We sell press-stud electronics sets to schools and parents, for children of 7 to 14, and everyone asks for something that drives. I want a kit that the child clips together by hand into a small rover. It should notice a wall or a shoe ahead, show a light, back off and turn away. It should also obey the 38 kHz infrared handset from our other sets. Plan on 20,000 kits a year. I'd like to stay under €14 ex works, without cells.

It has to work with the blocks people already own: 28 mm grid, press studs with a 4 mm head, 7.5 mm per layer, 6 V, on cells from any supermarket. Leave room for about 100 g of extra blocks on top. Built up, it must go in our shelf box, so no more than 225 mm across and 130 mm tall, and at most 550 g with cells so a seven-year-old can carry it in one hand. On a hard floor I want at least 0.2 m/s, or it's dull, and no more than 0.35, or it hits things before it reacts. Children will lean a hand on the front of it, call that 50 N. They'll also push it along by hand, wire it wrongly and short it out, and nothing may burn. It has to pass EN 71 and IEC 62115.

We have the usual toy-trade set-up: our own moulding hall and toolroom, presses, a small machine shop, printing and packing lines. Outside we can call on casting, turning, wire and sheet work, rubber, woodwork, circuit assembly and the catalogue houses.

**Design reasoning**

**What the brief fixes**

The grid, the stud head, the layer height and 6 V are given. The load cases are 50 N from a hand on the front, 100 g of extra blocks, a jammed wheel, a child pushing the rover by hand, and a short circuit. At 20,000 kits a year, moulds and press tools pay for themselves, so shapes can be complex but piece counts and tool counts matter.

**A round plate under the blocks**

Blocks that hold only each other sag, so they stand on a plate. I make it round, so that no corner catches when the rover turns by a wall. It is 202 mm across; one more grid pitch would make it 230, over the 225 limit. It carries 40 pegs, 4 mm across and 5 high, set half a pitch off the studs. That leaves room for 19 mm holes under the stud positions, which let wires through. The 26 of them also save about 35 g.

The plate is clear polycarbonate, 4 mm thick, so the child sees the wheels turn under it. Acrylic is cheaper, but its pegs would snap when a block is levered off. Four spigots and screws hold the plate on an ABS chassis.

**Two driven wheels and a caster**

A steered axle needs its own actuator and cannot turn on the spot in a corner. Four driven wheels can, but two more gear motors and wheels add about 76 g net and bring 486 g to 562, over the limit. Two driven wheels at different speeds, with a caster in front, do the job.

Three of the four cells lie behind the axle, and the control and sensor blocks have their weight ahead of it. I estimate the centre of mass at 14 mm ahead of the axle and 57 mm above the floor. With 100 g on the control block's rear middle stud, which is right above the axle, it is still 12 mm ahead. A hard start can lift the nose, so a hollow skid stands 33 mm behind the axle and 4 mm off the floor. It touches at 7 degrees (atan 4/33), well before the balance point at 22 (atan 14/34, about the axle).

**Gearing a toy motor down**

The motor is a 130-size brushed type, 8,000 rpm at 6 V. On 46 mm tyres the speed window means 83 to 145 rpm, so a ratio of 55 to 96. The common bought gearbox of 48:1 would give 0.40 m/s. A worm with a 70-tooth wheel of module 0.5 needs 35 mm across, which does not fit under the deck, and it locks when a child pushes the rover.

I use a crown stage of 9:33 and three spur stages of 13:35, which make 71.6:1. That gives 112 rpm, or 0.27 m/s. The stages run to and fro between the axle and one pin 12 mm ahead of it, so the train stays short.

Torque: 2.3 mN m stalled × 71.6 × 0.65 efficiency is 0.107 N m per wheel. The tyres slip at 0.05 N m at most (5.7 N / 2 × 0.8 × 23 mm), so under the rover's own weight and its extra blocks the motor can spin its wheel. With a wheel jammed, the last mesh carries 0.1 N m / 8.75 mm = 11 N. On 2.5 mm of face that is about 30 MPa at the tooth root, which acetal bears.

The motors lie flat. Stood upright, each would reach 76 mm above the floor, lift the plate to 80 and the top of the rover to 140, over the 130 limit.

The price aim decides the layout of the drive. The axle has two like ends, so one gear motor serves both sides and there is one set of case tools instead of two. The tyre is a stock O-ring, 39 x 3.5, stretched 2 % into the rim's groove, so it needs no tool. There are no encoders.

**The nose under a leaning hand**

With the roller trailing, 50 N on the middle of the sensor block puts 46 N on it (50 × 70/76). The plate takes the push back 42 mm to the front pillars, where the strips between its holes see about 50 × 42 / 197 mm³ = 11 MPa. Two keels 8.2 mm deep under the 3 mm deck carry the roller's force back to the same pillars. The chassis stays under 20 MPa there; without the keels, the deck would see 36 at the rear edge of its window, close to the yield of ABS.

On its three wheels alone, the rover would tip under a hand on the block's front 17 mm, or more than about 5 mm to either side of its middle, with the roller swung aside. So a hollow skid hangs from the plate just ahead of each front corner of the block, 2 mm off the floor. With the roller trailing, the skids' front edge touches after 4 degrees (atan 2/30). The block's top edge, 75 mm up, has then moved 75 × 2/30 = 5 mm forward and is still 6 mm behind that edge. Over a corner, one skid touches after 2 to 3 degrees, with over 1 mm to spare before the rover's own weight helps. The push goes straight down through the skid and spares the chassis' nose. Drag on the floor, 50 × 0.4 = 20 N, bends the skid with 20 × 49 / 96 mm³ = 10 MPa, which ABS bears.

The caster is an acetal fork on a 3 mm headed steel stem, with 6 mm of trail. At 46 N the stem sees 46 × 6 / 2.65 mm³ = 104 MPa. The stem is thin and its sleeve is 14.5 mm long, so the fork should swing round without grease.

**Power and wrong wiring**

Four AA cells give 6 V and weigh 92 g. Four C cells weigh about 270 g and would break the mass limit. The cells lie in an open bay, where springs press each plus pole under a small bump on its contact.

Two stalled motors draw 0.8 A and the electronics about 0.1. A quick-acting 1.25 A glass fuse sits ahead of the plus stud, where the child can see it and change it. A MOSFET in the control block and a diode in the sensor block stop a crossed supply. The control board also measures each motor's current, so its firmware can switch off a jammed one.

**Seeing and showing**

Bump switches work only after the hit, and the common ultrasonic module with its 16 mm cans is too tall for a block 14.5 mm deep. Two infrared emitters and a phototransistor fit behind three openings in its front, and a 38 kHz receiver looks out of the side. Five LEDs on a round face hang on the right-hand signal. If that stood for the right side only, the face would stay dark for a shoe on the left. So the sensor block gives the right-hand signal for anything it sees, and adds the left-hand one when the thing is on the left. The face sits on a strip between two posts, one layer apart in height, so it slopes 7.7 degrees.

**How the pieces are made**

Chassis, front skids, cases, wheels and blocks are moulded ABS; gears and fork are moulded acetal, which slides well. The 28 studs are headed from brass wire and their hollow ends rolled over, so one operation joins the block, its conductor and, where there is one, its socket. Strips, tags and cell contacts are stamped. Motors, sockets, fuse clips, gear pins, screws and the motor connector are bought.

**Wires, assembly and service**

The four motor wires end in one keyed plug at the control block's left wall. They pass through slots in the deck that pinch them, so a pull does not reach the motor terminals. Two blue leads with press-stud ends carry the obstacle signals.

In the factory, each gear motor is loaded from one side and closed with three screws, then screwed under the chassis. Wheels and caster follow, then the plate and the front skids under it, each with one screw. The child presses on the battery box and sensor block, puts in the cells, and adds spacers, links, control block, plug, leads and face. Cells and fuse change without tools, once the control block is unclipped; a gear motor comes off with two screws, once its wires are out of the shared plug.

**Check against the brief**

- Width 225 mm: met, 202.
- Height 130 mm: met, 115 at the top of the face.
- Mass 550 g: met by estimate, 486 with cells; to be weighed with the lid and the motor fuses, for which 64 g are left.
- Speed 0.2 to 0.35 m/s: 0.27 by calculation; to be tested on worn cells.
- Pushed along by hand: to be tested, as the wheels then turn the motors through the gears.
- 100 g of extra blocks: met by calculation on the control block's rear middle stud.
- 50 N on the front: met by calculation for the rover, which the front skids keep from tipping over wherever the hand leans on the sensor block. At the block's front corners, about 19 mm outside its feet, the push also levers at the block itself with 50 × 19 = 950 N mm; whether its pegs and studs hold it there is to be tested.
- Existing blocks, 6 V, supermarket cells: met on sizes and voltage; the studs' release force is to be tested.
- Obstacles, light and handset: to be tested; the firmware is still to be written.
- Wrong wiring: met for a crossed supply at the studs, which the MOSFET and the diode block. Met for a short that draws 4 × 1.25 = 5 A or more, where the fuse opens within 0.3 s. Not shown for weak cells or a partial short: below 2.1 × 1.25 = 2.6 A the fuse may take over half an hour, so the heat in cells, wires and blocks has to be worked out and measured. Open too for the face clipped straight across 6 V, past the sensor block's current limit: its board must carry its own series resistors. Missed for a jammed motor, which draws too little to blow the fuse and relies on the firmware. Each motor needs its own resettable fuse, sized by test to carry the running current and trip in a stall. Missed too for metal dropped across the open cell bay, which bypasses the fuse, and that is the weak spot I would look at first. A clear insulating lid must clip over bay and fuse; its fit has to be worked out, as the control block clears the cells by under 1 mm.
- EN 71 and IEC 62115: to be tested, the cell bay with its lid and the glass fuse above all.
- €14: not costed. The shared gear motor, the stock tyres and the lack of encoders serve it.

There is no switch. To stop the rover, the child pulls the motor plug or lifts the control block or, until the bay has its lid, a cell.

I have yet to put the lid, the motor fuses and the face's resistors into the model that follows, and I won't release it without them.

design.py (build123d, millimetres) builds the pieces and their assembly, and ends with product, the parts list, where each made piece names the folder of its shop programs. Its other words: bodies: what moves as one, the first standing still; joins: how the copies of a body hold; joints: a tree, each at 0 in the pose drawn; flexible: thin and springy; couples: gears, screws, belts and cables; rolls: how it runs on the floor; cables: drawn only; order: each copy with the way it comes from, and how far; show: about six seconds of the product at work; set: formed after fitting; along: threaded on before the wire is fixed; yearly: how many are made in a year; spec: the ratings, loads, sizes and flows of such a product; drives: what moves each axis; tools: tool points with their payload. Part 1 of 2:

FILE: design.py
"""Clip-circuit rover: press-stud circuit blocks on a clear peg plate, over a chassis with two gear motors and a caster."""
import math

from build123d import *


GRID = 28
HALF = GRID / 2
DRAFT = 1
RIB_DRAFT = 0.6
WALL = 1.6
PRESS, KNURL_PRESS, PEG_PRESS = 0.06, 0.04, 0.1  # interference: usual, of ABS on a knurl, of a slit tube on a peg
LEAD_IN = 0.3
PILOT, SCREW_HOLE = 1.7, 2.4  # for tapping screws 2.2
SIDES = (-1, 1)  # right, left

# Peg plate
PLATE_D, PLATE_T, PLATE_Z = 202, 4, 55
HOLE_D, CORNER_HOLE_D = 19, 15
PEG_D, PEG_TIP_D, PEG_H, PEG_SEAT = 4, 3.3, 5, 2.5
PEG_TUBE_D, PEG_SLIT, FOOT_D = 6.6, 1.2, 4
PEGS = [(i * GRID, s * (j + 0.5) * GRID) for j, n in enumerate((3, 3, 2, 0)) for i in range(-n, n + 1) for s in SIDES]
PILLARS = [(x, s * GRID) for x in (-3 * HALF, HALF) for s in SIDES]
CORNER_HOLES = [(a * 5 * HALF, b * 2 * GRID) for a in SIDES for b in SIDES]
HOLES = [p for j in range(-3, 4) for n in [(3, 3, 2, 1)[abs(j)]] for i in range(-n, n) if (p := ((i + 0.5) * GRID, j * GRID)) not in PILLARS]

# Chassis
DECK_Z, DECK_T = 34, 3
DECK_REAR, DECK_STEP, DECK_EAR, DECK_NOSE, DECK_HORN = -54, 3, 26, 79, 82
DECK_WIDE, EAR_WIDE, NOSE_WIDE, HORN_INNER = 43, 39.5, 24, 12  # half widths
WINDOW_X, WINDOW_WIDE = (34, 70), 12
PILLAR_D, PILLAR_WALL = 16.5, 2
SPIGOT_D, SPIGOT_H = 6, 2
RIB_T, RIB_H = 1.4, 3
KEEL_T, KEEL_H, KEEL_Y, WEB_H = 2.1, 8.2, 14.5, 7
SKID_X, SKID_D, SKID_TIP_D, SKID_LIFT = -47, 11, 9, 4
FRONT_SKIDS, FRONT_SKID_D, FRONT_SKID_LIFT = [(86, s * 36) for s in SIDES], 11, 2
WIRE_GRIPS, WIRE_GRIP_L = (3, 7), 2.5
MOUNT_D, MOUNT_PROUD = 6, 1

# Caster
CASTER_X, CASTER_ANGLE, TRAIL = 68, 20, 6
ROLLER_D, ROLLER_W, TRUNNION_D = 17, 7, 4.5
FORK_W, CHEEK_T, CHEEK_TOP, CHEEK_TIP, CHEEK_Z = 12, 2, 15, 10, 5
CROWN_Z, CROWN_T, TAB_REACH, TAB_W, TAB_T = 20, 2.5, 20, 5, 3
SWIVEL_D, SWIVEL_BLEND, SWIVEL_Z, SLEEVE_D = 11, 2, (24, 38.5), 7.5
STEM_D, STEM_HEAD_D, STEM_HEAD_H, STEM_FOOT, STEM_HUB_D, THRUST_D = 3, 6, 1.2, 18, 5.8, 4.6
PLAY = 0.25  # running fits of mouldings

# Wheels
AXLE_X, TYRE_D, TRACK = -HALF, 46, 104
AXLE_Z = TYRE_D / 2
TYRE_CORD = 3.5  # O-ring 39 x 3.5
TYRE_STRETCH = 0.4  # the groove's root stands so far inside the free tyre, which stretches 2 %
RIM_D, RIM_BORE, RIM_W, RIM_LIP_D, RIM_LIP_Z = 44, 36, 8, 34, 2
SPOKES, SPOKE_W, SPOKE_T, SPOKE_PHASE, SPOKE_BLENDS = 6, 3, 3.5, 5, (1, 2)  # blends at the hub and at the rim
HUB_D, HUB_IN, HUB_OUT = 7.5, 8, 5
AXLE_D, AXLE_END_D, AXLE_SHOULDER, AXLE_REACH = 3, 2.7, 12.7, 22  # its knurled ends pass through the bearings

# Gear motor: x forward from the axle, y up, z across. The crown and the third gear turn on one pin; the second gear idles on the axle.
DRIVE_Y = 31
MODULE, PRESSURE_ANGLE, SHIFT, BACKLASH = 0.5, 20, 0.3, 0.1
MOTOR_TEETH, CROWN_TEETH, PINION_TEETH, WHEEL_TEETH = 9, 33, 13, 35  # a crown stage and three like spur stages, 71.6:1
CROWN_AT = (MODULE * (PINION_TEETH + WHEEL_TEETH) / 2, 0)
CROWN_DISC, CROWN_TIP, CROWN_PINION_END, CROWN_HUB_END = (-4.6, -3.05), -1.9, 3, 3.3
CROWN_FLANKS = [(8, 0.97, 0.37), (8.4, 1.27, 0.31), (9, 1.52, 0.21)]  # a face tooth's radius, foot and land
SECOND_WHEEL, SECOND_NEST, THIRD_WHEEL, OUTPUT_WHEEL, TRAIN_END = (-0.6, 1.6), -0.1, (3.4, 5.4), (5.9, 8.4), 8.6
PIN_D, PIN_L, PIN_FOOT, PIN_SEAT, GEAR_PLAY, END_FLOAT = 2, 20, -9, 3, 0.1, 0.1  # play in the bores leaves a contact ratio of 1.2
PIN_ROOM = 0.6  # between the blind seats: ISO 2338 lets the pin be 0.5 longer
BEARING_D, BEARING_END = 5.5, 12.5
GATE_R, GATE_D, GATE_DEPTH = 5.8, 2.4, 0.5  # a dimple in each gear's web takes the gate's stub
OUTPUT_HUB = (THIRD_WHEEL[1] + END_FLOAT, TRAIN_END)
KNURLS = ((-21, -14), OUTPUT_HUB, (14, 21))  # under the wheel, which goes on either end, and the output gear
CASE_HALF, CASE_WALL, CASE_REAR = 10.5, 1.5, -12.6
CASE_TOP = DECK_Z - AXLE_Z
MOTOR_X, MOTOR_D, MOTOR_FLATS, MOTOR_L, MOTOR_CAP = 24.5, 20, 15, 25, 6  # 130 size
MOTOR_BOSS_D, MOTOR_SHAFT_D, MOTOR_SHAFT_L, PINION_AT, PINION_L = 6.15, 2, 8, 2.2, 4.5
TERMINAL_AT, TERMINAL_L = 4.5, 3.5
CASE_DOWELS, TAIL_SCREW = [(-9.2, 7.6), (21.2, 7.6)], (42, -11.5)
CASE_SCREWS = [(x, -y) for x, y in CASE_DOWELS]
BOSS_D, DOWEL_D, DOWEL_DEPTH, PILOT_DEPTH = 4.8, 2, 3, 6.5
LUG_X, LUG_END, LUG_Z, LUG_TOP, LUG_T, TAIL_T = -16, -19.5, 5, 6.5, 3, 2
STUB_D, STUB_L, STUB_TAB = 2.6, 3, (7, 2.5, 6.5)

# Press studs: z = 0 on the face that the stud stands on
LAYER = 7.5
STUD_FLANGE_D, STUD_STEP_D, STUD_NECK_D, STUD_HEAD_D, STUD_SEAT, STUD_H = 7, 4.8, 3.2, 4, 1, 4
SHANK_D, SHANK_BORE, RIVET_HOLE, CLINCH_D, CLINCH_H = 2, 1.4, 2.2, 3, 0.3  # semi-tubular: the end rolls over at about 450 N
GRIP, STRIP_T, SOCKET_T = 2.6, 0.3, 0.3
SOCKET_D, SOCKET_NECK_D, SOCKET_RIM, SOCKET_MOUTH, SOCKET_WIRE = 11.5, 6.5, 2, 4.4, 0.6
SOCKET_H = LAYER - GRIP - STUD_SEAT
DISC_D, DISC_H, SKIRT_T = 14, 3.6, 1.2
LEAD_D, WIRE_D = 1.7, 1.2
TAG_REACH, TAG_W, TAG_EYE, TAG_EYE_D = 10, 3, 8.5, 0.9  # its eye lies clear of the socket, where an iron reaches it
BARRELS, BARREL_NECK, BARREL_GAP = [(3.4, 4.2, 0.7, 0.5), (4.6, 5.7, LEAD_D, 1.5)], 1.2, 0.4  # on strands and insulation: from, to, width and height inside
POST_D, POST_FOOT, POST_CONE, POST_NECK_D, POST_H, POST_FACE = 14.5, 1.3, (4.7, 9.2), 7.2, 15.5, 2.5
POST_STRIP_W, POST_STRIP_FOOT, BEND_R = 4.4, 3.2, 0.3
STRIP_W, FACE_D, FACE_T, FACE_WIRE_X = 15, 28, 1.6, 16
STRIP_PITCH = 2 * GRID
SNAP_SHIFT = (math.hypot(STRIP_PITCH, LAYER) - STRIP_PITCH) / 4  # on posts of two layers, four sockets each sit so far off their studs, along their wires
STRIP_SLOPE = math.degrees(math.atan2(LAYER, STRIP_PITCH - 2 * SNAP_SHIFT))
FACE_LAMPS = [(3, -5), (3, 5), (-2.5, -10), (-9, 0), (-2.5, 10)]
FACE_PADS = [(s * 11.5, 0) for s in SIDES]

# Battery box: z = 0 on its ledge
LEDGE_Z = 67
LEVELS = [LEDGE_Z + k * LAYER for k in range(5)]
BOX_X, BOX_WIDE, BOX_H, CORNER_R = (-65, 27), 39.5, 6.5, 4.5
SEAM_INSET, SEAM_W, SEAM_DEPTH = 1.2, 0.4, 0.25
LEDGE_MARKS, MARK_D = [(-58, s * 34.5) for s in SIDES], 5.5
BAY_X, BAY_L, BAY_WIDE, BAY_H, WING_FOOT, WING_TOP = -32.5, 59.6, 28, 13, 14.5, 18
SHOULDER_T, SHOULDER_H, PIP_L, PIP_H = 1.3, 12.5, 1.4, 11.7
CELL_RIB_T, CELL_RIB_H = 1.2, 4.2
CELL_D, CELL_L, CELL_PITCH = 14.3, 50.3, 14.7  # AA, IEC LR6
CELLS_X = [BAY_X + (k - 1.5) * CELL_PITCH for k in range(4)]
CELL_WAYS = [-1, 1, -1, 1]  # the side of each cell's plus pole
CONTACT_T, CONTACT_W, CONTACT_H, TANG_W, TANG_FOLD = 0.5, 7, BAY_H, 4, 2.4
DETENT_Z, DETENT_D, DETENT_H = 11.1, 0.8, 0.45
SPRING_D, SPRING_WIRE, SPRING_FREE = 5, 0.6, 7.6
SPRING_L = 2 * (BAY_WIDE - CONTACT_T) - CELL_L
FUSE_AT, FUSE_D, FUSE_L, FUSE_CAP = (-22, -33, 1.7), 5.2, 20, 5  # 5 x 20, IEC 60127
FUSE_WELL, FUSE_GUARD_T, FUSE_GUARD_H = (20.8, 6.4, 1.5), 1.8, 4
CLIP_X, CLIP_L, CLIP_LEG_W, CLIP_LEG_T, CLIP_FOLD = [FUSE_AT[0] + s * (FUSE_L - FUSE_CAP) / 2 for s in SIDES], 4, 1.5, 0.3, 1.5
BOX_SCREWS = [(x, s * y) for x, y in ((-58.5, 32.5), (20.5, 12)) for s in SIDES]
BOX_PEGS = [(x, s * HALF) for x in (-2 * GRID, 0) for s in SIDES]
BOX_FEET = [(x, s * y) for x, y in ((-47, 26), (19.5, GRID)) for s in SIDES]
BOX_STUDS = [(HALF, s * GRID) for s in SIDES]
FLOOR_T = 1.5
PROP_AT, PROP_D = (HALF, 0), 9

# Control and sensor blocks: z = 0 on the cover
BLOCK_L, BLOCK_W, BLOCK_WALL, BOARD_T = 48, 75, 1.5, GRIP - WALL
BLOCK_STUDS = [(-HALF, -GRID), (-HALF, 0), (-HALF, GRID), (HALF, -GRID), (HALF, GRID)]
BLOCK_PINS, BLOCK_PIN_D, BLOCK_PIN_L = [(x, s * y) for x, y in ((0, 21), (-18, HALF)) for s in SIDES], 2.4, 3
CONTROL_X, CONTROL_DEPTH, CONTROL_RIM, CONTROL_HUMP = 0, 7.3, 1.3, (-4, 20, 16.5, 11.5)  # hump: rear, front, half width, height
SENSOR_X, SENSOR_DEPTH, SENSOR_RIM, SENSOR_HUMP = 2 * GRID, 14.5, 0.5, (-2, 22, 16.5, 13)
SENSOR_FEET = [(x, s * y) for x, y in ((-17, 16), (0, 30), (17, 16)) for s in SIDES]
HUMP_R, HUMP_EDGE = 3, 1.2
TONGUE_W, TONGUE_DEPTH, EYE_Z = 28.6, 8.5, -6.7
EYES = [(-8.5, 4), (0, 3.3), (11, 3.3)]  # y, width
EYE_TIP, EYE_LEAD_X, LEAD_PITCH, LEAD_HOLE = 23.4, 16, 2.54, 0.9
SIDE_WINDOW_W, SIDE_WINDOW_DEPTH = 7, 8.2
RECEIVER_Y = -30.5
HEADER, HEADER_BACK, PLUG_PITCH, PLUG_GRIP, PLUG_WINDOW = (9.9, 7.6, 4.8), 1.35, 2, 2, 16  # JST PH, four ways, side entry
BOARD_INSET = BLOCK_WALL + 0.4
HEADER_Y = BLOCK_W / 2 - BOARD_INSET - HEADER[1] + HEADER_BACK


def polar(r, angle):
    return r * math.cos(math.radians(angle)), r * math.sin(math.radians(angle))


def lean(height, draft=DRAFT):
    return height * math.tan(math.radians(draft))


LUG_LEAN = lean(LUG_Z, RIB_DRAFT)


# Sketches and features that the pieces share

def rounded(x0, x1, y0, y1, r=0):
    with BuildSketch() as s:
        with Locations(((x0 + x1) / 2, (y0 + y1) / 2)):
            RectangleRounded(abs(x1 - x0), abs(y1 - y0), r) if r else Rectangle(abs(x1 - x0), abs(y1 - y0))
    return s.sketch


def centred(at, length, width, r=0):
    return rounded(at[0] - length / 2, at[0] + length / 2, at[1] - width / 2, at[1] + width / 2, r)


def discs(points, d):
    with BuildSketch() as s:
        with Locations(*points):
            Circle(d / 2)
    return s.sketch


def oblong(pitch, d):
    """Round ends of diameter d, a pitch apart; a disc if the pitch is 0."""
    with BuildSketch() as s:
        SlotCenterToCenter(pitch, d) if pitch else Circle(d / 2)
    return s.sketch


def outline(corners):
    """A polygon of (x, y) or (x, y, corner radius)."""
    turning = sum(a[0] * b[1] - b[0] * a[1] for a, b in zip(corners, corners[1:] + corners[:1]))
    with BuildSketch() as s:
        Polygon(*[c[:2] for c in (corners if turning > 0 else corners[::-1])], align=None)
        for x, y, r in (c for c in corners if len(c) == 3):
            fillet(s.vertices().sort_by_distance((x, y, 0))[0], r)
    return s.sketch


def both_sides(corners):
    return corners + [(c[0], -c[1], *c[2:]) for c in corners[::-1]]


def rise(sketch, z0, z1, draft=0, mode=Mode.ADD, plane=Plane.XY):
    """Extrudes the sketch from z0 to z1; it narrows by the draft on its way."""
    with BuildPart(mode=Mode.PRIVATE) as feature:
        extrude(sketch, abs(z1 - z0), dir=(0, 0, 1), taper=draft)
    solids = [s if z1 > z0 else s.mirror(Plane.XY) for s in feature.solids()]
    add([s.moved(plane.offset(z0).location) for s in solids], mode=mode)


def sink(sketch, z0, z1, draft=0, plane=Plane.XY):
    rise(sketch, z0, z1, draft, Mode.SUBTRACT, plane)


def turned(profile, points=((0, 0),), mode=Mode.ADD):
    """Revolves a profile of (r, z) or (r, z, corner radius) about an upright axis at each point."""
    with BuildPart(mode=Mode.PRIVATE) as feature:
        revolve(Plane.XZ * outline(profile), Axis.Z)
    add([feature.part.moved(Pos(x, y)) for x, y in points], mode=mode)


def seat(points, d, z0, z1, draft=0):
    """A hole from z0 to z1 with a lead-in at its mouth; d holds at its far end."""
    mouth = d / 2 + lean(abs(z1 - z0), draft)
    turned([(0, z0), (mouth + LEAD_IN, z0), (mouth, z0 + math.copysign(LEAD_IN, z1 - z0)), (d / 2, z1), (0, z1)], points, Mode.SUBTRACT)


def spigot(points, d, z0, z1, lead=LEAD_IN):
    """A parallel pin from z0 to z1 with a lead-in at its tip."""
    turned([(0, z0), (d / 2, z0), (d / 2, z1 - math.copysign(lead, z1 - z0)), (d / 2 - LEAD_IN, z1), (0, z1)], points)


def peg_tubes(points, z0, z1):
    """Slit tubes from z0 down to the plate at z1, whose four fingers spring on its pegs"""
    rise(discs(points, PEG_TUBE_D), z0, z1, DRAFT)
    r = (PEG_D - PEG_PRESS) / 2
    turned([(0, z1), (r + LEAD_IN, z1), (r, z1 + LEAD_IN), (r, z1 + PEG_SEAT), (r - 0.1, z1 + PEG_H + 0.3), (0, z1 + PEG_H + 0.3)], points, Mode.SUBTRACT)
    for at in points:
        sink(centred(at, PEG_SLIT, PEG_TUBE_D + 1), z1, z0, DRAFT)
        sink(centred(at, PEG_TUBE_D + 1, PEG_SLIT), z1, z0, DRAFT)


def feet(points, z0, z1):
    """Hollow feet from z0 down to the plate at z1, which bear the push on the studs"""
    rise(discs(points, FOOT_D), z0, z1, DRAFT)
    sink(discs(points, FOOT_D - 2.2), z1, z0, DRAFT)


def at_height(part, z):
    return part.edges().filter_by(lambda e: abs(e.bounding_box().min.Z - z) < 1e-3 and abs(e.bounding_box().max.Z - z) < 1e-3)


ORIGIN = [(0, 0)]


# Plate and chassis

def make_peg_plate():
    with BuildPart() as p:
        turned([(0, -PLATE_T), (PLATE_D / 2, -PLATE_T), (PLATE_D / 2 - lean(PLATE_T), 0, 0.6), (0, 0)])
        sink(discs(HOLES, HOLE_D), 0, -PLATE_T, DRAFT)
        sink(discs(CORNER_HOLES, CORNER_HOLE_D), 0, -PLATE_T, DRAFT)
        seat(PILLARS + FRONT_SKIDS, SPIGOT_D + 0.2, -PLATE_T, SPIGOT_H - PLATE_T)  # take the spigots of the chassis and of the front skids
        sink(discs(PILLARS + FRONT_SKIDS, SCREW_HOLE), SPIGOT_H - PLATE_T, 0)
        turned([(0, -1), (PEG_D / 2 + 0.3, -1), (PEG_D / 2 + 0.3, 0), (PEG_D / 2, 0, 0.2), (PEG_D / 2, PEG_SEAT), (PEG_TIP_D / 2, PEG_H, 1.1), (0, PEG_H)], PEGS)
    return p.part


def make_front_skid():
    """Catches the rover when a hand leans on the sensor block's front. z = 0 under the plate that it hangs from."""
    tip, r = FRONT_SKID_LIFT - PLATE_Z + PLATE_T, FRONT_SKID_D / 2
    r_tip = r + lean(-tip)
    with BuildPart() as p:
        turned([(0, 0), (r, 0), (r_tip, tip, 0.8), (0, tip)])
        spigot(ORIGIN, SPIGOT_D, 0, SPIGOT_H)
        sink(discs(ORIGIN, 2 * (r_tip - WALL)), tip, -WALL, DRAFT)
        rise(discs(ORIGIN, BOSS_D), -WALL, -7.5, DRAFT)
        seat(ORIGIN, PILOT - 0.1, SPIGOT_H, -6.3, RIB_DRAFT)
    return p.part


MOUNTS = [(AXLE_X + LUG_X, s * DRIVE_Y + t * LUG_Z) for s in SIDES for t in SIDES]
FENCE_Y = DRIVE_Y - CASE_HALF - 0.1
STUB_X, STUB_Z = AXLE_X + CASE_DOWELS[1][0], CASE_DOWELS[1][1] - CASE_TOP


def deck_window():
    """The swivel's boss stands into its front edge, and blends with it."""
    with BuildSketch() as s:
        add(rounded(*WINDOW_X, -WINDOW_WIDE, WINDOW_WIDE, 4))
        add(discs([(CASTER_X, 0)], SWIVEL_D), mode=Mode.SUBTRACT)
        fillet(s.vertices().group_by(Axis.X)[-1].filter_by_position(Axis.Y, -SWIVEL_D / 2, SWIVEL_D / 2), SWIVEL_BLEND)
    return s.sketch


def make_chassis():
    """z = 0 under the deck."""
    shoulder = PLATE_Z - PLATE_T - DECK_Z
    low, high = (z - DECK_Z for z in SWIVEL_Z)
    with BuildPart() as p:
        rise(outline(both_sides([(DECK_REAR, DECK_WIDE, 3), (DECK_STEP, DECK_WIDE, 3), (DECK_STEP + 4, EAR_WIDE, 3), (DECK_EAR, EAR_WIDE, 5), (DECK_EAR, NOSE_WIDE, 3),
                                 (DECK_HORN - 4, NOSE_WIDE, 3), (DECK_HORN, NOSE_WIDE - 5, 3), (DECK_HORN, HORN_INNER + 2, 2), (DECK_NOSE, HORN_INNER - 2, 2)])), 0, DECK_T, DRAFT)
        sink(deck_window(), DECK_T, 0, DRAFT)
        # Hollow pillars, each with a spigot that locates the plate and takes its screw
        r = PILLAR_D / 2
        turned([(0, DECK_T), (r + 1, DECK_T), (r, DECK_T + 1), (r - lean(shoulder), shoulder), (0, shoulder)], PILLARS)
        spigot(PILLARS, SPIGOT_D, shoulder, shoulder + SPIGOT_H)
        sink(discs(PILLARS, PILLAR_D - 2 * PILLAR_WALL), 0, shoulder - PILLAR_WALL, DRAFT)
        rise(discs(PILLARS, BOSS_D), shoulder - PILLAR_WALL, shoulder - 7.5, DRAFT)
        seat(PILLARS, PILOT - 0.1, shoulder + SPIGOT_H, shoulder - 6.3, RIB_DRAFT)
        # Two keels carry the nose; they taper toward both ends
        tail, nose = DECK_REAR + 3, DECK_NOSE - 3
        for s in SIDES:
            rise(rounded(tail, nose, s * (KEEL_Y - KEEL_T / 2), s * (KEEL_Y + KEEL_T / 2)), 0, -KEEL_H, DRAFT)
        for deep, end, depth in ((AXLE_X, tail, RIB_H), (WINDOW_X[0], nose, WEB_H)):
            sink(outline([(deep, -KEEL_H), (end, -KEEL_H), (end, -depth)]), -NOSE_WIDE, NOSE_WIDE, plane=Plane.XZ)
        for x in (DECK_REAR + 5, AXLE_X, DECK_EAR):
            rise(centred((x, 0), RIB_T, 2 * KEEL_Y), 0, -RIB_H, DRAFT)
        # A fence locates each gear motor; its stub enters the case's hollow front boss and holds that end up
        wide, thick, deep = STUB_TAB
        for s in SIDES:
            rise(rounded(AXLE_X + CASE_REAR, STUB_X, s * (FENCE_Y - RIB_T), s * FENCE_Y), 0, -RIB_H, DRAFT)
            rise(rounded(STUB_X - wide / 2, STUB_X + wide / 2, s * (FENCE_Y - thick), s * FENCE_Y), 0, -deep, DRAFT)
            with BuildPart(mode=Mode.PRIVATE) as stub:
                spigot(ORIGIN, STUB_D, FENCE_Y - 1, FENCE_Y + STUB_L)
            add(stub.part.moved(Pos(STUB_X, 0, STUB_Z) * Rot(-90 * s, 0, 0)))
            for y in WIRE_GRIPS:  # slots that pinch the motor wires, so that no pull reaches the terminals
                sink(centred((WINDOW_X[0], s * y), 2 * WIRE_GRIP_L, WIRE_D), DECK_T, 0, DRAFT)
        # Screw bosses of the gear motors
        boss_end = LUG_TOP - CASE_TOP
        rise(discs(MOUNTS, MOUNT_D - 1), 0, boss_end, DRAFT)
        rise(discs(MOUNTS, MOUNT_D), DECK_T, DECK_T + MOUNT_PROUD, DRAFT)
        seat(MOUNTS, PILOT - 0.1, boss_end, boss_end + 7.2, RIB_DRAFT)
        # Swivel bearing of the caster: a boss, and under it a long sleeve that webs tie to both keels and to the nose
        rise(discs([(CASTER_X, 0)], SWIVEL_D - 0.5), DECK_T, high, DRAFT)
        rise(discs([(CASTER_X, 0)], SLEEVE_D), 0, low, DRAFT)
        rise(rounded(WINDOW_X[1] + 0.1, WINDOW_X[1] + 0.1 + KEEL_T, -KEEL_Y, KEEL_Y), 0, -WEB_H, DRAFT)
        rise(rounded(nose - 0.3 - KEEL_T, nose - 0.3, -KEEL_Y, KEEL_Y), 0, -RIB_H, DRAFT)
        rise(rounded(CASTER_X, nose - 0.6, -KEEL_T / 2, KEEL_T / 2), 0, low + 1, DRAFT)
        sink(outline([(CASTER_X + SLEEVE_D / 2, low + 1), (nose, low + 1), (nose, -RIB_H)]), -KEEL_T, KEEL_T, plane=Plane.XZ)
        seat([(CASTER_X, 0)], STEM_D + 0.2, high, low, RIB_DRAFT)
        # Hollow tail skid: it runs clear of the floor and catches the rover when it has reared by 7 degrees
        tip, r, r_tip = SKID_LIFT - DECK_Z, SKID_D / 2, SKID_TIP_D / 2
        turned([(0, 0), (r, 0), (r_tip, tip, r_tip - 0.3), (0, tip)], [(SKID_X, 0)])
        turned([(0, DECK_T), (r - PILLAR_WALL + 0.1, DECK_T), (r_tip - PILLAR_WALL, tip + PILLAR_WALL, r_tip - PILLAR_WALL - 0.3), (0, tip + PILLAR_WALL)], [(SKID_X, 0)], Mode.SUBTRACT)
    return p.part


# Caster: z = 0 on the floor

def make_caster_fork():
    top = CROWN_Z + CROWN_T
    eye, mouth = TRUNNION_D + PLAY, TRUNNION_D - 0.6
    with BuildPart() as p:
        rise(rounded(-SWIVEL_D / 2, TRAIL + CHEEK_TOP / 2, -FORK_W / 2, FORK_W / 2), top, CROWN_Z)
        cheek = outline([(TRAIL - CHEEK_TOP / 2, CROWN_Z), (TRAIL - CHEEK_TIP / 2, CHEEK_Z, 1), (TRAIL + CHEEK_TIP / 2, CHEEK_Z, 1), (TRAIL + CHEEK_TOP / 2, CROWN_Z)])
        with BuildPart(mode=Mode.PRIVATE) as cheeks:
            rise(cheek, -FORK_W / 2, FORK_W / 2, plane=Plane.XZ)
            slope = lean(CROWN_Z, RIB_DRAFT)
            for s in SIDES:
                outer, inner = s * FORK_W / 2, s * (FORK_W / 2 - CHEEK_T)
                sink(outline([(outer, CROWN_Z), (outer - s * slope, 0), (outer, 0)]), -CHEEK_TOP, CHEEK_TOP, plane=Plane.YZ)
                sink(outline([(0, CROWN_Z), (inner, CROWN_Z), (inner + s * slope, 0), (0, 0)]), -CHEEK_TOP, CHEEK_TOP, plane=Plane.YZ)
        add(cheeks.part)
        # Open eyes that the roller snaps into
        sink(discs([(TRAIL, ROLLER_D / 2)], eye), -FORK_W, FORK_W, plane=Plane.XZ)
        throat = ROLLER_D / 2 - math.sqrt(eye ** 2 - mouth ** 2) / 2
        sink(outline([(TRAIL + s * w, z) for s, rows in ((-1, 1), (1, -1)) for w, z in [(mouth / 2, throat), (eye / 2, CHEEK_Z)][::rows]]), -FORK_W, FORK_W, plane=Plane.XZ)
        rise(rounded(TAB_REACH - 9, TAB_REACH, -TAB_W / 2, TAB_W / 2, 0.8), top, top + TAB_T, DRAFT)
        rise(outline([(TRAIL + CHEEK_TOP / 2, CROWN_Z), (TAB_REACH - 2, top), (TRAIL + CHEEK_TOP / 2, top)]), -1, 1, plane=Plane.XZ)  # gusset
        # Hub that the stem is pressed into; the nose bears on the narrow ring at its top
        turned([(0, top), (STEM_HUB_D / 2 + 0.5, top), (THRUST_D / 2, SWIVEL_Z[0]), (0, SWIVEL_Z[0])])
        rise(discs(ORIGIN, STEM_HUB_D), CROWN_Z, STEM_FOOT - 1, DRAFT)
        seat(ORIGIN, STEM_D - PRESS, SWIVEL_Z[0], STEM_FOOT)
    return p.part


STEM_NECK = SWIVEL_Z[1] + PLAY
STEM_PROFILE = [(0, STEM_FOOT), (STEM_D / 2 - LEAD_IN, STEM_FOOT), (STEM_D / 2, STEM_FOOT + LEAD_IN), (STEM_D / 2, STEM_NECK), (STEM_HEAD_D / 2, STEM_NECK),
                (STEM_HEAD_D / 2, STEM_NECK + STEM_HEAD_H, 0.8), (0, STEM_NECK + STEM_HEAD_H)]


def make_caster_stem():
    """A thin stem in a long sleeve: the caster swings round without grease, up to a friction of 0.4."""
    with BuildPart() as p:
        turned(STEM_PROFILE)
    return p.part


def make_roller():
    r, w, t = ROLLER_D / 2, ROLLER_W / 2, TRUNNION_D / 2
    with BuildPart() as p:
        turned([(0, w), (r - lean(w), w, 1.5), (r, 0), (r - lean(w), -w, 1.5), (0, -w)])
        turned([(t, -w), (r - 2.2, -w), (r - 2.3, w - 2), (t + 0.1, w - 2)], mode=Mode.SUBTRACT)  # cored from the far side
        for s in SIDES:
            spigot(ORIGIN, TRUNNION_D, s * w, s * FORK_W / 2)
    return p.part


# Wheels: z points outward

def spoke_window():
    with BuildSketch() as s:
        Circle(RIM_LIP_D / 2 - 0.2)
        apex = Vector(SPOKE_W / 2 / math.sin(math.pi / SPOKES), 0)
        add(outline([tuple(apex + Vector(polar(r, angle)))[:2] for r, angle in ((0, 0), (RIM_D, -180 / SPOKES), (RIM_D, 180 / SPOKES))]), mode=Mode.INTERSECT)
        fillet(s.vertices().group_by(Axis.X)[0], SPOKE_BLENDS[0])
        fillet(s.vertices().group_by(Axis.Y)[0] + s.vertices().group_by(Axis.Y)[-1], SPOKE_BLENDS[1])
    return s.sketch


def make_wheel():
    w, r = RIM_W / 2, RIM_D / 2
    with BuildPart() as p:
        turned([(RIM_BORE / 2 + lean(RIM_W), -w), (r, -w, 0.5), (r, w, 0.5), (RIM_LIP_D / 2, w), (RIM_LIP_D / 2, RIM_LIP_Z), (RIM_BORE / 2, RIM_LIP_Z)])
        with BuildSketch(Plane.XZ) as groove:
            with BuildLine():
                middle, half = (TYRE_D - TYRE_CORD) / 2 + TYRE_STRETCH, TYRE_CORD / 2
                ThreePointArc((middle, half), (middle - half, 0), (middle, -half))
                Polyline((middle, -half), (r + 1, -half - 0.2), (r + 1, half + 0.2), (middle, half))
            make_face()
        revolve(groove.sketch, Axis.Z, mode=Mode.SUBTRACT)
        faces = [RIM_LIP_Z + s * SPOKE_T / 2 for s in SIDES]
        rise(discs(ORIGIN, RIM_BORE + 1.2), *faces)
        for k in range(SPOKES):
            for z in faces:
                sink(spoke_window(), z, RIM_LIP_Z, 2 * DRAFT, Plane.XY.rotated((0, 0, 360 * (k + 0.5) / SPOKES)))
        turned([(0, -HUB_IN), (HUB_D / 2 - lean(HUB_IN + RIM_LIP_Z), -HUB_IN), (HUB_D / 2, RIM_LIP_Z), (HUB_D / 2 - lean(HUB_OUT), HUB_OUT, 0.8), (0, HUB_OUT)])
        seat(ORIGIN, AXLE_END_D - KNURL_PRESS, -HUB_IN, AXLE_REACH - (TRACK / 2 - DRIVE_Y))
    return p.part


def make_tyre():
    with BuildPart() as p:
        Torus((TYRE_D - TYRE_CORD) / 2, TYRE_CORD / 2)
    return p.part


AXLE_END = [(AXLE_D / 2, AXLE_SHOULDER), (AXLE_END_D / 2, AXLE_SHOULDER + LEAD_IN), (AXLE_END_D / 2, AXLE_REACH - LEAD_IN), (AXLE_END_D / 2 - LEAD_IN, AXLE_REACH), (0, AXLE_REACH)]
AXLE_PROFILE = [(r, -z) for r, z in AXLE_END[::-1]] + AXLE_END


def make_axle():  # double-ended, so that one gear motor serves both sides
    with BuildPart() as p:
        turned(AXLE_PROFILE)
    return p.part


# Gears: z is their place across the gear case

def teeth(count, pinion=False):
    """Involute teeth, one of them on +x. Pinions are shifted outward; wheels are shifted inward and thinned by the backlash."""
    shift, pressure = SHIFT if pinion else -SHIFT, math.radians(PRESSURE_ANGLE)
    pitch = MODULE * count / 2
    base, tip, root = pitch * math.cos(pressure), pitch + MODULE * (shift + 1), pitch - MODULE * (1.25 - shift)
    involute = lambda a: math.tan(a) - a
    thick = MODULE * (math.pi / 2 + 2 * shift * math.tan(pressure)) - (0 if pinion else BACKLASH)
    half = lambda r: math.degrees(thick / 2 / pitch + involute(pressure) - involute(math.acos(min(base / r, 1))))
    start = max(base, root)
    radii = (start, (start + tip) / 2, tip)
    with BuildSketch() as s:
        with BuildLine():
            for k in range(count):
                a, step = 360 * k / count, 360 / count
                for side in SIDES:
                    ThreePointArc(*[polar(r, a + side * half(r)) for r in radii])
                    if root < start:
                        Line(polar(root, a + side * half(root)), polar(start, a + side * half(start)))
                Line(polar(tip, a - half(tip)), polar(tip, a + half(tip)))
                Line(polar(root, a + half(root)), polar(root, a + step - half(root)))
        make_face()
    return s.sketch


def make_motor_pinion():
    with BuildPart() as p:
        rise(teeth(MOTOR_TEETH, True), 0, PINION_L)
        sink(discs(ORIGIN, MOTOR_SHAFT_D - PRESS), 0, PINION_L)
    return p.part


def gate_dimple(face, way):
    sink(discs([(GATE_R, 0)], GATE_D), face, face + way * GATE_DEPTH, 5 * DRAFT)


def make_crown_gear():
    """Drawn where it runs: the teeth's thrust holds its back on the case's boss and rib."""
    back, root = CROWN_DISC
    with BuildPart() as p:
        rise(discs(ORIGIN, 2 * CROWN_FLANKS[-1][0] + 0.1), back, root)
        # A face tooth: its flanks lie flatter toward the rim
        flanks = [Plane.YZ.offset(r) * outline([(-foot / 2, root), (foot / 2, root), (land / 2, CROWN_TIP), (-land / 2, CROWN_TIP)]) for r, foot, land in CROWN_FLANKS]
        tooth = loft(flanks, ruled=True, mode=Mode.PRIVATE)
        with PolarLocations(0, CROWN_TEETH):
            add(tooth)
        rise(teeth(PINION_TEETH, True), root, CROWN_PINION_END)
        rise(discs(ORIGIN, BOSS_D), CROWN_PINION_END, CROWN_HUB_END)
        sink(discs(ORIGIN, PIN_D + GEAR_PLAY), back, CROWN_HUB_END)
        gate_dimple(back, 1)
    return p.part


def compound_gear(wheel, end, shaft_d):
    rise(teeth(WHEEL_TEETH), *wheel)
    rise(teeth(PINION_TEETH, True), wheel[1], end)
    sink(discs(ORIGIN, shaft_d + GEAR_PLAY), wheel[0], end)
    gate_dimple(wheel[0], 1)


def make_second_gear():
    with BuildPart() as p:
        compound_gear(SECOND_WHEEL, THIRD_WHEEL[1], AXLE_D)
        sink(discs(ORIGIN, BEARING_D + 0.1), SECOND_WHEEL[0], SECOND_NEST)  # nests on the case's bearing until the axle is in
    return p.part


def make_third_gear():
    with BuildPart() as p:
        compound_gear(THIRD_WHEEL, TRAIN_END, PIN_D)
    return p.part


def make_output_gear():
    with BuildPart() as p:
        rise(teeth(WHEEL_TEETH), *OUTPUT_WHEEL)
        rise(discs(ORIGIN, BEARING_D - 0.3), *OUTPUT_HUB)
        seat(ORIGIN, AXLE_D - PRESS, *OUTPUT_HUB)
        gate_dimple(OUTPUT_WHEEL[1], -1)
    return p.part


# Gear case: two halves that meet at z = 0, the same pair on both sides

def case_outline(inset):
    return outline(both_sides([(CASE_REAR + inset, CASE_TOP - inset, 3 - inset), (MOTOR_X - inset, CASE_TOP - inset, 2 - inset)]))


def case_half(s, axle_end, pin_end):
    """The half on side s; the bosses of the axle and of the gear pin reach in to axle_end and pin_end."""
    floor = s * (CASE_HALF - CASE_WALL)
    bore, flat, tail = MOTOR_D / 2 + 0.1, MOTOR_FLATS / 2 + 0.1, MOTOR_X + MOTOR_L + 0.2
    with BuildPart(mode=Mode.PRIVATE) as cradle:
        # Wraps the motor's round side and lower flat; a lip holds its end cap
        Cylinder(bore + CASE_WALL, tail + CASE_WALL - MOTOR_X + 1, rotation=(0, 90, 0), align=(Align.CENTER, Align.CENTER, Align.MIN))
        rise(outline([(-flat - CASE_WALL, 0), (flat, 0), (flat - lean(bore), s * 2 * bore), (-flat - CASE_WALL + lean(2 * bore, RIB_DRAFT), s * 2 * bore)]), 0, tail, mode=Mode.INTERSECT, plane=Plane.YZ)
    with BuildPart(mode=Mode.PRIVATE) as room:
        Cylinder(bore, tail - MOTOR_X, rotation=(0, 90, 0), align=(Align.CENTER, Align.CENTER, Align.MIN))
        rise(outline([(-flat, 0), (2 * flat, 0), (2 * flat, s * bore), (-flat + lean(bore, RIB_DRAFT), s * bore)]), 0, tail, mode=Mode.INTERSECT, plane=Plane.YZ)
        rise(outline([(-flat, 0), (2 * flat, 0), (2 * flat, s * 7), (-flat + lean(7, RIB_DRAFT), s * 7)]), 0, tail, plane=Plane.YZ)
    with BuildPart(mode=Mode.PRIVATE) as half:
        add(cradle.part.moved(Pos(MOTOR_X - 1, 0, 0)))
        add(room.part.moved(Pos(MOTOR_X, 0, 0)), mode=Mode.SUBTRACT)
        sink(outline([(tail + CASE_WALL, 0), (tail + CASE_WALL, s * MOTOR_D), (tail + CASE_WALL - lean(MOTOR_D, RIB_DRAFT), s * MOTOR_D)]), -MOTOR_D, MOTOR_D, plane=Plane.XZ)
        sink(rounded(MOTOR_X - 1, MOTOR_X, -flat, 2 * flat), 0, s * 7)
        rise(case_outline(0), 0, s * CASE_HALF, RIB_DRAFT)
        sink(case_outline(CASE_WALL), 0, floor, RIB_DRAFT)
        sink(discs(ORIGIN, MOTOR_BOSS_D + 0.1), MOTOR_X - CASE_WALL - 0.5, MOTOR_X, plane=Plane.YZ)
        rise(discs(CASE_SCREWS + CASE_DOWELS, BOSS_D), s * (CASE_HALF - 0.5), 0, RIB_DRAFT)
        # Axle bearing, and the boss of the gear pin
        rise(discs(ORIGIN, BEARING_D), floor, axle_end, DRAFT)
        rise(discs(ORIGIN, BEARING_D + 1), s * CASE_HALF, s * BEARING_END, DRAFT)
        seat(ORIGIN, AXLE_D + GEAR_PLAY, axle_end, s * BEARING_END, RIB_DRAFT)
        rise(discs([CROWN_AT], BOSS_D), floor, pin_end, DRAFT)
        # Forked lug for the screw into the chassis
        slot = SCREW_HOLE / 2
        rise(rounded(LUG_END, CASE_REAR + 0.7, LUG_TOP - LUG_T - LUG_LEAN, LUG_TOP + LUG_LEAN), 0, s * (LUG_Z + 3), RIB_DRAFT)
        sink(outline([(LUG_X - slot, s * (LUG_Z - slot), 1.1), (LUG_X + slot, s * (LUG_Z - slot), 1.1), (LUG_X + slot + 0.1, s * CASE_HALF), (LUG_X - slot - 0.1, s * CASE_HALF)]), -CASE_TOP, 0, plane=Plane.XZ)
    return half.part


def tail_boss():
    (x, y), r = TAIL_SCREW, BOSS_D / 2
    return rounded(x - r, x + r, y - r, y + r + 1, 1.5)


def make_gear_case():
    with BuildPart() as p:
        add(case_half(-1, SECOND_NEST - END_FLOAT, CROWN_DISC[0]))
        # A rib backs the crown right behind its mesh, so that it cannot tilt away from the pinion
        rise(rounded(CROWN_AT[0], MOTOR_X - CASE_WALL / 2, -0.6, 0.6), CASE_WALL - CASE_HALF, CROWN_DISC[0], DRAFT)
        seat([CROWN_AT], PIN_D + 0.05, CROWN_DISC[0], PIN_FOOT + PIN_SEAT, RIB_DRAFT)
        sink(discs([CROWN_AT], PIN_D + 0.05), PIN_FOOT + PIN_SEAT, PIN_FOOT)
        rise(tail_boss(), 0, -PILOT_DEPTH, DRAFT)
        seat(CASE_SCREWS + [TAIL_SCREW], PILOT - 0.05, 0, -PILOT_DEPTH, RIB_DRAFT)
        seat(CASE_DOWELS, DOWEL_D + 0.1, 0, -DOWEL_DEPTH)
        sink(discs(CASE_DOWELS, BOSS_D - 2), -CASE_HALF, -DOWEL_DEPTH, RIB_DRAFT)
        sink(discs(CASE_SCREWS, BOSS_D - 2), -CASE_HALF, -PILOT_DEPTH, RIB_DRAFT)
    return p.part


def make_gear_lid():
    with BuildPart() as p:
        add(case_half(1, TRAIN_END + END_FLOAT, TRAIN_END + END_FLOAT))
        rise(discs([CROWN_AT], BOSS_D), CASE_HALF, BEARING_END, DRAFT)
        seat([CROWN_AT], PIN_D + 0.05, TRAIN_END + END_FLOAT, PIN_FOOT + PIN_L + PIN_ROOM)
        rise(tail_boss(), 0, TAIL_T, DRAFT)
        sink(discs(CASE_SCREWS, SCREW_HOLE + 0.2), CASE_HALF, 0, RIB_DRAFT)
        sink(discs([TAIL_SCREW], SCREW_HOLE), 0, TAIL_T)
        spigot(CASE_DOWELS, DOWEL_D, 0, -2.5)
        sink(discs(CASE_DOWELS, BOSS_D - 2), CASE_HALF, CASE_WALL, RIB_DRAFT)
    return p.part


def motor_outline():
    with BuildSketch() as s:
        Circle(MOTOR_D / 2)
        Rectangle(MOTOR_D + 1, MOTOR_FLATS, mode=Mode.INTERSECT)
    return s.sketch


def make_motor_can():
    with BuildPart() as p:
        rise(motor_outline(), MOTOR_CAP - MOTOR_L, 0)
        rise(discs(ORIGIN, MOTOR_BOSS_D), 0, 1.6)
        sink(discs(ORIGIN, MOTOR_SHAFT_D + 0.06), -MOTOR_L, MOTOR_SHAFT_L)
    return p.part


def make_motor_end_cap():
    with BuildPart() as p:
        rise(motor_outline(), -MOTOR_L, MOTOR_CAP - MOTOR_L)
        rise(discs(ORIGIN, 8), -MOTOR_L, -MOTOR_L - 2)
        for s in SIDES:
            rise(centred((s * TERMINAL_AT, TERMINAL_AT), 0.4, 2), -MOTOR_L, -MOTOR_L - TERMINAL_L)
        sink(discs(ORIGIN, MOTOR_SHAFT_D + 0.06), -MOTOR_L - 2, 0)
    return p.part


def make_motor_rotor():
    with BuildPart() as p:
        spigot(ORIGIN, MOTOR_SHAFT_D, -MOTOR_L - 2, MOTOR_SHAFT_L)
    return p.part


def make_motor_capacitor():
    with BuildPart() as p:
        turned([(0, -0.8), (2.2, -0.8, 0.6), (2.2, 0.8, 0.6), (0, 0.8)])
        rise(discs(ORIGIN, 0.5), 0.2 - TERMINAL_AT, TERMINAL_AT - 0.2, plane=Plane.YZ)
    return p.part


# Press studs and what they are clinched into

def clinched_shank(top):
    """The profile from the flange's underside at top, down the shank, round the rolled rim and up into the hollow end."""
    under = -GRIP - SOCKET_T
    return [(SHANK_D / 2, top), (SHANK_D / 2, under), (CLINCH_D / 2, under), (CLINCH_D / 2, under - CLINCH_H, 0.2), (SHANK_BORE / 2, under - CLINCH_H, 0.4), *SHANK_HOLLOW]


SHANK_HOLLOW = [(SHANK_BORE / 2, 0.1 - GRIP), (0, 0.4 - GRIP)]
STUD_TOP = [(0, STUD_H), (STUD_HEAD_D / 2, STUD_H, 1.5), (STUD_HEAD_D / 2, 2.3), (STUD_NECK_D / 2, 1.85), (STUD_NECK_D / 2, STUD_SEAT), (STUD_STEP_D / 2, STUD_SEAT),
            (STUD_STEP_D / 2 + 0.3, 0.55), (STUD_FLANGE_D / 2, 0.5, 0.3), (STUD_FLANGE_D / 2, 0)]
RIVET_TOP = [(0, 0.8 - WALL), (2.5, 0.8 - WALL, 0.4), (2.5, -WALL)]


def make_stud():
    with BuildPart() as p:
        turned(STUD_TOP + clinched_shank(0))
    return p.part


def make_rivet():  # holds the socket under the control block's hump
    with BuildPart() as p:
        turned(RIVET_TOP + clinched_shank(-WALL))
    return p.part


def make_socket():
    """Press-stud socket for a 4 mm head, with two spring wires across its mouth."""
    top, bottom, t = -GRIP, -GRIP - SOCKET_H, SOCKET_T
    neck, r, roof = SOCKET_NECK_D / 2, SOCKET_D / 2, -GRIP - SOCKET_H + SOCKET_RIM
    with BuildPart() as p:
        turned([(RIVET_HOLE / 2, top), (neck, top), (neck, roof), (r, roof, 0.4), (r, bottom, 0.6), (SOCKET_MOUTH / 2, bottom), (SOCKET_MOUTH / 2, bottom + t),
                (r - t, bottom + t, 0.3), (r - t, roof - t), (neck - t, roof - t), (neck - t, top - t), (RIVET_HOLE / 2, top - t)])
        wires = [(s * (STUD_NECK_D + SOCKET_WIRE) / 2, bottom + t + 0.05 + SOCKET_WIRE / 2) for s in SIDES]
        rise(discs(wires, SOCKET_WIRE), -5.25, 5.25, plane=Plane.YZ)
    return p.part


def stud_carrier(p, pitch, d, wall):
    """An open shell with a stud at each end of the pitch."""
    rise(oblong(pitch, d), -DISC_H, 0, DRAFT)
    fillet(at_height(p.part, 0), 0.5)
    sink(oblong(pitch, d - 2 * SKIRT_T + 0.1), -DISC_H, -wall)
    sink(discs([(s * pitch / 2, 0) for s in SIDES], RIVET_HOLE), -wall, 0)


def make_spacer():
    with BuildPart() as p:
        stud_carrier(p, 0, DISC_D, GRIP)
    return p.part


def make_lead_end():
    with BuildPart() as p:
        stud_carrier(p, 0, DISC_D, GRIP - STRIP_T)
        sink(rounded(0, DISC_D, -LEAD_D / 2, LEAD_D / 2), -DISC_H, STRIP_T - GRIP)  # way out for the lead, narrower than the crimp behind it
    return p.part


def make_link():
    with BuildPart() as p:
        stud_carrier(p, GRID, DISC_D, GRIP - STRIP_T)
    return p.part


def make_led_strip():
    with BuildPart() as p:
        stud_carrier(p, STRIP_PITCH, STRIP_W, GRIP - STRIP_T)
        sink(discs([(s * FACE_WIRE_X, 0) for s in SIDES], 1.2), -GRIP, 0)
        for s in SIDES:  # grooves for the face's wires, and a pocket that keeps the plastic off each tag's solder joint
            sink(rounded(s * (STRIP_PITCH / 2 - TAG_REACH - 1), s * (STRIP_PITCH - STUD_FLANGE_D - 1) / 2, -3, 3, 1), STRIP_T - GRIP, -1.3)
            sink(rounded(s * (FACE_PADS[1][0] - 1.2), s * (FACE_D / 2 - 0.2), -1.1, 1.1), 0, -0.9)
            sink(rounded(s * (FACE_D / 2 - 0.2), s * FACE_WIRE_X, -0.4, 0.4), 0, -0.9)
    return p.part


def make_link_strip():
    with BuildPart() as p:
        rise(oblong(GRID, SOCKET_NECK_D), 0, STRIP_T)
        sink(discs([(s * HALF, 0) for s in SIDES], RIVET_HOLE), 0, STRIP_T)
    return p.part


TAG_OUTLINE = both_sides([(-SOCKET_NECK_D / 2, SOCKET_NECK_D / 2, 3), (SOCKET_NECK_D / 2, SOCKET_NECK_D / 2, 1), (SOCKET_NECK_D / 2, TAG_W / 2, 0.3), (TAG_REACH, TAG_W / 2, 0.5)])


def make_solder_tag():
    with BuildPart() as p:
        rise(outline(TAG_OUTLINE), 0, STRIP_T)
        sink(discs(ORIGIN, RIVET_HOLE), 0, STRIP_T)
        sink(discs([(TAG_EYE, 0)], TAG_EYE_D), 0, STRIP_T)
    return p.part


def barrel(width, height):
    """Two ears, curled round to meet under a wire."""
    t, r = STRIP_T, min(width, height) / 2 - 0.05
    with BuildSketch() as s:
        for out, mode in ((t, Mode.ADD), (0, Mode.SUBTRACT)):
            add(outline([(side * (width / 2 + out), z, radius + out) for side in SIDES for z, radius in [(out, 0.1), (-height - out, r)][::side]]), mode=mode)
        add(centred((0, -height), 0.05, 3 * t), mode=Mode.SUBTRACT)
    return s.sketch


LEAD_TAG_RING = [(-SOCKET_NECK_D / 2, SOCKET_NECK_D / 2, 3), (BARRELS[0][0] - BARREL_GAP, SOCKET_NECK_D / 2, 2)]


def make_lead_tag():
    """Crimped on the lead's strands and on its insulation; the socket's roof shuts both barrels in"""
    with BuildPart() as p:
        rise(outline(both_sides(LEAD_TAG_RING)), 0, STRIP_T)
        sink(discs(ORIGIN, RIVET_HOLE), 0, STRIP_T)
        for start, end, width, height in BARRELS:
            rise(rounded(start - BARREL_GAP, start, -BARREL_NECK / 2, BARREL_NECK / 2), 0, STRIP_T)
            rise(barrel(width, height), start, end, plane=Plane.YZ)
    return p.part


POST_RING = Plane(origin=(0, -POST_FACE, POST_H), x_dir=(1, 0, 0), z_dir=(0, -1, 0))  # the face that its upper stud stands on
POST_CEILING = LAYER - GRIP + STRIP_T
POST_STRIP_Y = GRIP - STRIP_T - POST_FACE
POST_CUP = [(0, POST_FOOT), ((SOCKET_D - PRESS) / 2, POST_FOOT), ((SOCKET_D - PRESS) / 2, STUD_SEAT + SOCKET_RIM), (SOCKET_D / 2 - 1, STUD_SEAT + SOCKET_RIM), (4, POST_CEILING), (0, POST_CEILING)]
POST_SLOT = (-POST_STRIP_W / 2 - 0.2, POST_STRIP_W / 2 + 0.2, POST_STRIP_Y, DISC_H - POST_FACE)


def make_post():
    """Turns a stud through a right angle. z = 0 on the layer that it stands on."""
    with BuildPart() as p:
        turned([(0, POST_FOOT), (POST_D / 2, POST_FOOT, 0.4), (POST_D / 2, POST_CONE[0]), (POST_NECK_D / 2, POST_CONE[1]), (0, POST_CONE[1])])
        with BuildPart(mode=Mode.PRIVATE) as ring:
            turned([(0, 0), (POST_D / 2, 0, 0.5), (POST_D / 2, -DISC_H), (0, -DISC_H)])
        add(ring.part.moved(POST_RING.location))
        sink(discs(ORIGIN, SOCKET_D + 0.2), -DISC_H, STRIP_T - GRIP, plane=POST_RING)
        sink(discs(ORIGIN, RIVET_HOLE), -GRIP, 0, plane=POST_RING)
        turned(POST_CUP, mode=Mode.SUBTRACT)  # holds the lower socket
        sink(rounded(*POST_SLOT), POST_CEILING, POST_H)  # way for the angle strip
    return p.part

def make_post_strip():  # joins the post's lower socket to its upper stud
    y, z, t, w = POST_STRIP_Y, POST_CEILING - STRIP_T, STRIP_T, POST_STRIP_W / 2
    with BuildPart() as p:
        rise(outline([(POST_STRIP_FOOT, z), (y, z, BEND_R + t), (y, POST_H + 3), (y + t, POST_H + 3), (y + t, z + t, BEND_R), (POST_STRIP_FOOT, z + t)]), -w, w, plane=Plane.YZ)
        sink(discs([(0, POST_H)], RIVET_HOLE), -1, 1, plane=Plane.XZ)
    return p.part


def make_face_board():
    with BuildPart() as p:
        rise(discs(ORIGIN, FACE_D), 0, FACE_T)
    return p.part


# Battery box

def box_outline(inset):
    return rounded(BOX_X[0] + inset, BOX_X[1] - inset, inset - BOX_WIDE, BOX_WIDE - inset, CORNER_R - inset)


TANGS = [(x, s * (BAY_WIDE - CONTACT_T / 2)) for x in CELLS_X for s in SIDES]


def make_battery_box():
    x0, x1 = BAY_X - BAY_L / 2, BAY_X + BAY_L / 2
    well_l, well_w, well_depth = FUSE_WELL
    with BuildPart() as p:
        rise(box_outline(0), -BOX_H, 0, DRAFT)
        fillet(at_height(p.part, 0), 1)
        sink(box_outline(WALL), -BOX_H, -WALL, DRAFT)
        # The seam and the round marks of the ledge; the ledge is one moulding with its rim
        sink(box_outline(SEAM_INSET), 0, -SEAM_DEPTH)
        rise(box_outline(SEAM_INSET + SEAM_W), -SEAM_DEPTH, 0)
        rise(centred((BAY_X, 0), BAY_L + 2 * WALL, 2 * (BAY_WIDE + WALL)), -SEAM_DEPTH, 0)
        sink(discs(LEDGE_MARKS, MARK_D), 0, -SEAM_DEPTH)
        # End walls of the cell bay, with sloping wings
        for s in SIDES:
            wall = [(x0 - WALL, 0.1), (x0 - WALL, BAY_WIDE + WALL), (x1 + WALL, BAY_WIDE + WALL), (x1 + WALL, 0.1), (x1, 0.1), (x1, BAY_WIDE), (x0, BAY_WIDE), (x0, 0.1)]
            rise(outline([(x, s * y) for x, y in wall]), 0, BAY_H, RIB_DRAFT)
        gap = [(WING_FOOT, 0), (WING_TOP, BAY_H, 3), (BAY_WIDE, BAY_H), (BAY_WIDE, BAY_H + 1)]
        sink(outline(gap + [(-c[0], *c[1:]) for c in gap[::-1]]), x0 - 2 * WALL, x1 + 2 * WALL, plane=Plane.YZ)
        for s in SIDES:  # a pip stands in each corner
            for x in (x0, x1):
                rise(centred((x, s * BAY_WIDE), 2 * PIP_L, 2 * SHOULDER_T - 0.2), 0, PIP_H, RIB_DRAFT)
        # A shoulder beside each plus contact stands proud of it, so that a reversed cell's flat end makes no contact
        half = (CELL_PITCH - CONTACT_W) / 2 - 0.2
        for k, s in ((0, 1), (1, -1), (2, 1)):
            x = CELLS_X[k] + CELL_PITCH / 2
            rise(rounded(x - half, x + half, s * (BAY_WIDE - SHOULDER_T), s * (BAY_WIDE + 0.8)), 0, SHOULDER_H, RIB_DRAFT)
        rise(rounded(x0 - 0.8, CELLS_X[0] - CELL_PITCH / 2 + half, SHOULDER_T - BAY_WIDE, -BAY_WIDE - 0.8), 0, CELL_D / 2 + 2.5, RIB_DRAFT)
        # Ribs between the cells stiffen the floor against the springs; each stops short of the bridge contact at one end
        for k, s in enumerate(CELL_WAYS[:3]):
            x = CELLS_X[k] + CELL_PITCH / 2
            rise(rounded(x - CELL_RIB_T / 2, x + CELL_RIB_T / 2, s * (BAY_WIDE - CONTACT_T - 0.2), -s * BAY_WIDE), 0, CELL_RIB_H, DRAFT)
        # Prop under the middle link's rear socket, which takes the push that snaps the control block on
        rise(discs([PROP_AT], PROP_D), 0, LAYER + STUD_SEAT, DRAFT)
        sink(discs([PROP_AT], PROP_D - 2 * WALL), -WALL, LAYER + STUD_SEAT - WALL, DRAFT)
        for x, y in TANGS:  # slots for the contacts' tangs
            sink(centred((x, y - math.copysign(BEND_R / 2, y)), TANG_W + 0.2, CONTACT_T + BEND_R), 0, -WALL)
        # Fuse well, with a guard round each end
        rise(centred(FUSE_AT, well_l + 2 * WALL, well_w + 2), -WALL, -well_depth - WALL)
        for s in SIDES:
            end, front = FUSE_AT[0] + s * (well_l / 2 + FUSE_GUARD_T), FUSE_AT[1] - well_w / 2 - WALL
            rise(rounded(end - s * FUSE_GUARD_T, end, front, -BAY_WIDE - 1), 0, FUSE_GUARD_H, DRAFT)
            rise(rounded(end - s * 6.5, end - s * 0.5, front, front + WALL), 0, FUSE_GUARD_H - 1, DRAFT)
        sink(centred(FUSE_AT, well_l, well_w), 0, -well_depth)
        for x in CLIP_X:
            sink(centred((x, FUSE_AT[1]), CLIP_L + 0.05, CLIP_LEG_W + 0.1), -well_depth, -well_depth - WALL)
        # Stud seats, screw bosses and props
        rise(discs(BOX_STUDS, STUD_FLANGE_D), -WALL, -GRIP)
        sink(discs(BOX_STUDS, RIVET_HOLE), 0, -GRIP)
        rise(discs(BOX_SCREWS, BOSS_D), -WALL, -BOX_H, DRAFT)
        seat(BOX_SCREWS, PILOT, -BOX_H, -1)
        rise(discs(BOX_PEGS + BOX_FEET, 2.4), -WALL, FLOOR_T - BOX_H, DRAFT)
    return p.part


def make_battery_floor():
    with BuildPart() as p:
        rise(box_outline(WALL + 0.15), -BOX_H, FLOOR_T - BOX_H)
        rise(discs(BOX_SCREWS, BOSS_D + 3), -BOX_H, -BOX_H - FLOOR_T)
        sink(discs(BOX_SCREWS, BOSS_D + 0.3), FLOOR_T - BOX_H, -BOX_H)
        sink(discs(BOX_SCREWS, SCREW_HOLE), -BOX_H, -BOX_H - FLOOR_T)
        peg_tubes(BOX_PEGS, -BOX_H, PLATE_Z - LEDGE_Z)
        feet(BOX_FEET, -BOX_H, PLATE_Z - LEDGE_Z)
    return p.part


def contact_outline(cells, tang):
    """A plate for so many cells, with a tang of that length under each."""
    end = ((cells - 1) * CELL_PITCH + CONTACT_W) / 2
    corners = [(end, 0, 0.5), (end, CONTACT_H, 1.5), (-end, CONTACT_H, 1.5), (-end, 0, 0.5)]
    for k in range(cells):
        x, w = (k - (cells - 1) / 2) * CELL_PITCH, TANG_W / 2
        corners += [(x - w, 0), (x - w, -tang), (x + w, -tang), (x + w, 0)] if tang else []
    return corners


def detents(cells):
    return [((k - (cells - 1) / 2) * CELL_PITCH, DETENT_Z) for k in range(cells)]


def contact_plate(cells, tang):
    """Embossed above each cell's place: the plus pole snaps under that bump, against the spring."""
    rise(outline(contact_outline(cells, tang)), 0, CONTACT_T)
    for z, mode in ((CONTACT_T, Mode.ADD), (0, Mode.SUBTRACT)):
        turned([(0, z), (DETENT_D / 2 + DETENT_H, z), (DETENT_D / 2, z + DETENT_H), (0, z + DETENT_H)], detents(cells), mode)


def contact(cells):
    """Its tangs are folded over under the ledge once it is fitted."""
    t, tip = CONTACT_T, CONTACT_T + TANG_FOLD
    contact_plate(cells, 0)
    tang = outline([(0, 0), (-WALL - t, 0, BEND_R + t), (-WALL - t, tip), (-WALL, tip), (-WALL, t, BEND_R), (0, t)])
    for x, _ in detents(cells):
        rise(tang, x - TANG_W / 2, x + TANG_W / 2, plane=Plane.YZ)


def make_bridge_contact():
    with BuildPart() as p:
        contact(2)
    return p.part


def make_end_contact():
    with BuildPart() as p:
        contact(1)
    return p.part


def make_cell_spring():
    with BuildPart() as p:
        rise(discs(ORIGIN, SPRING_D), 0, SPRING_L)
        sink(discs(ORIGIN, SPRING_D - 2 * SPRING_WIRE), 0, SPRING_L)
    return p.part
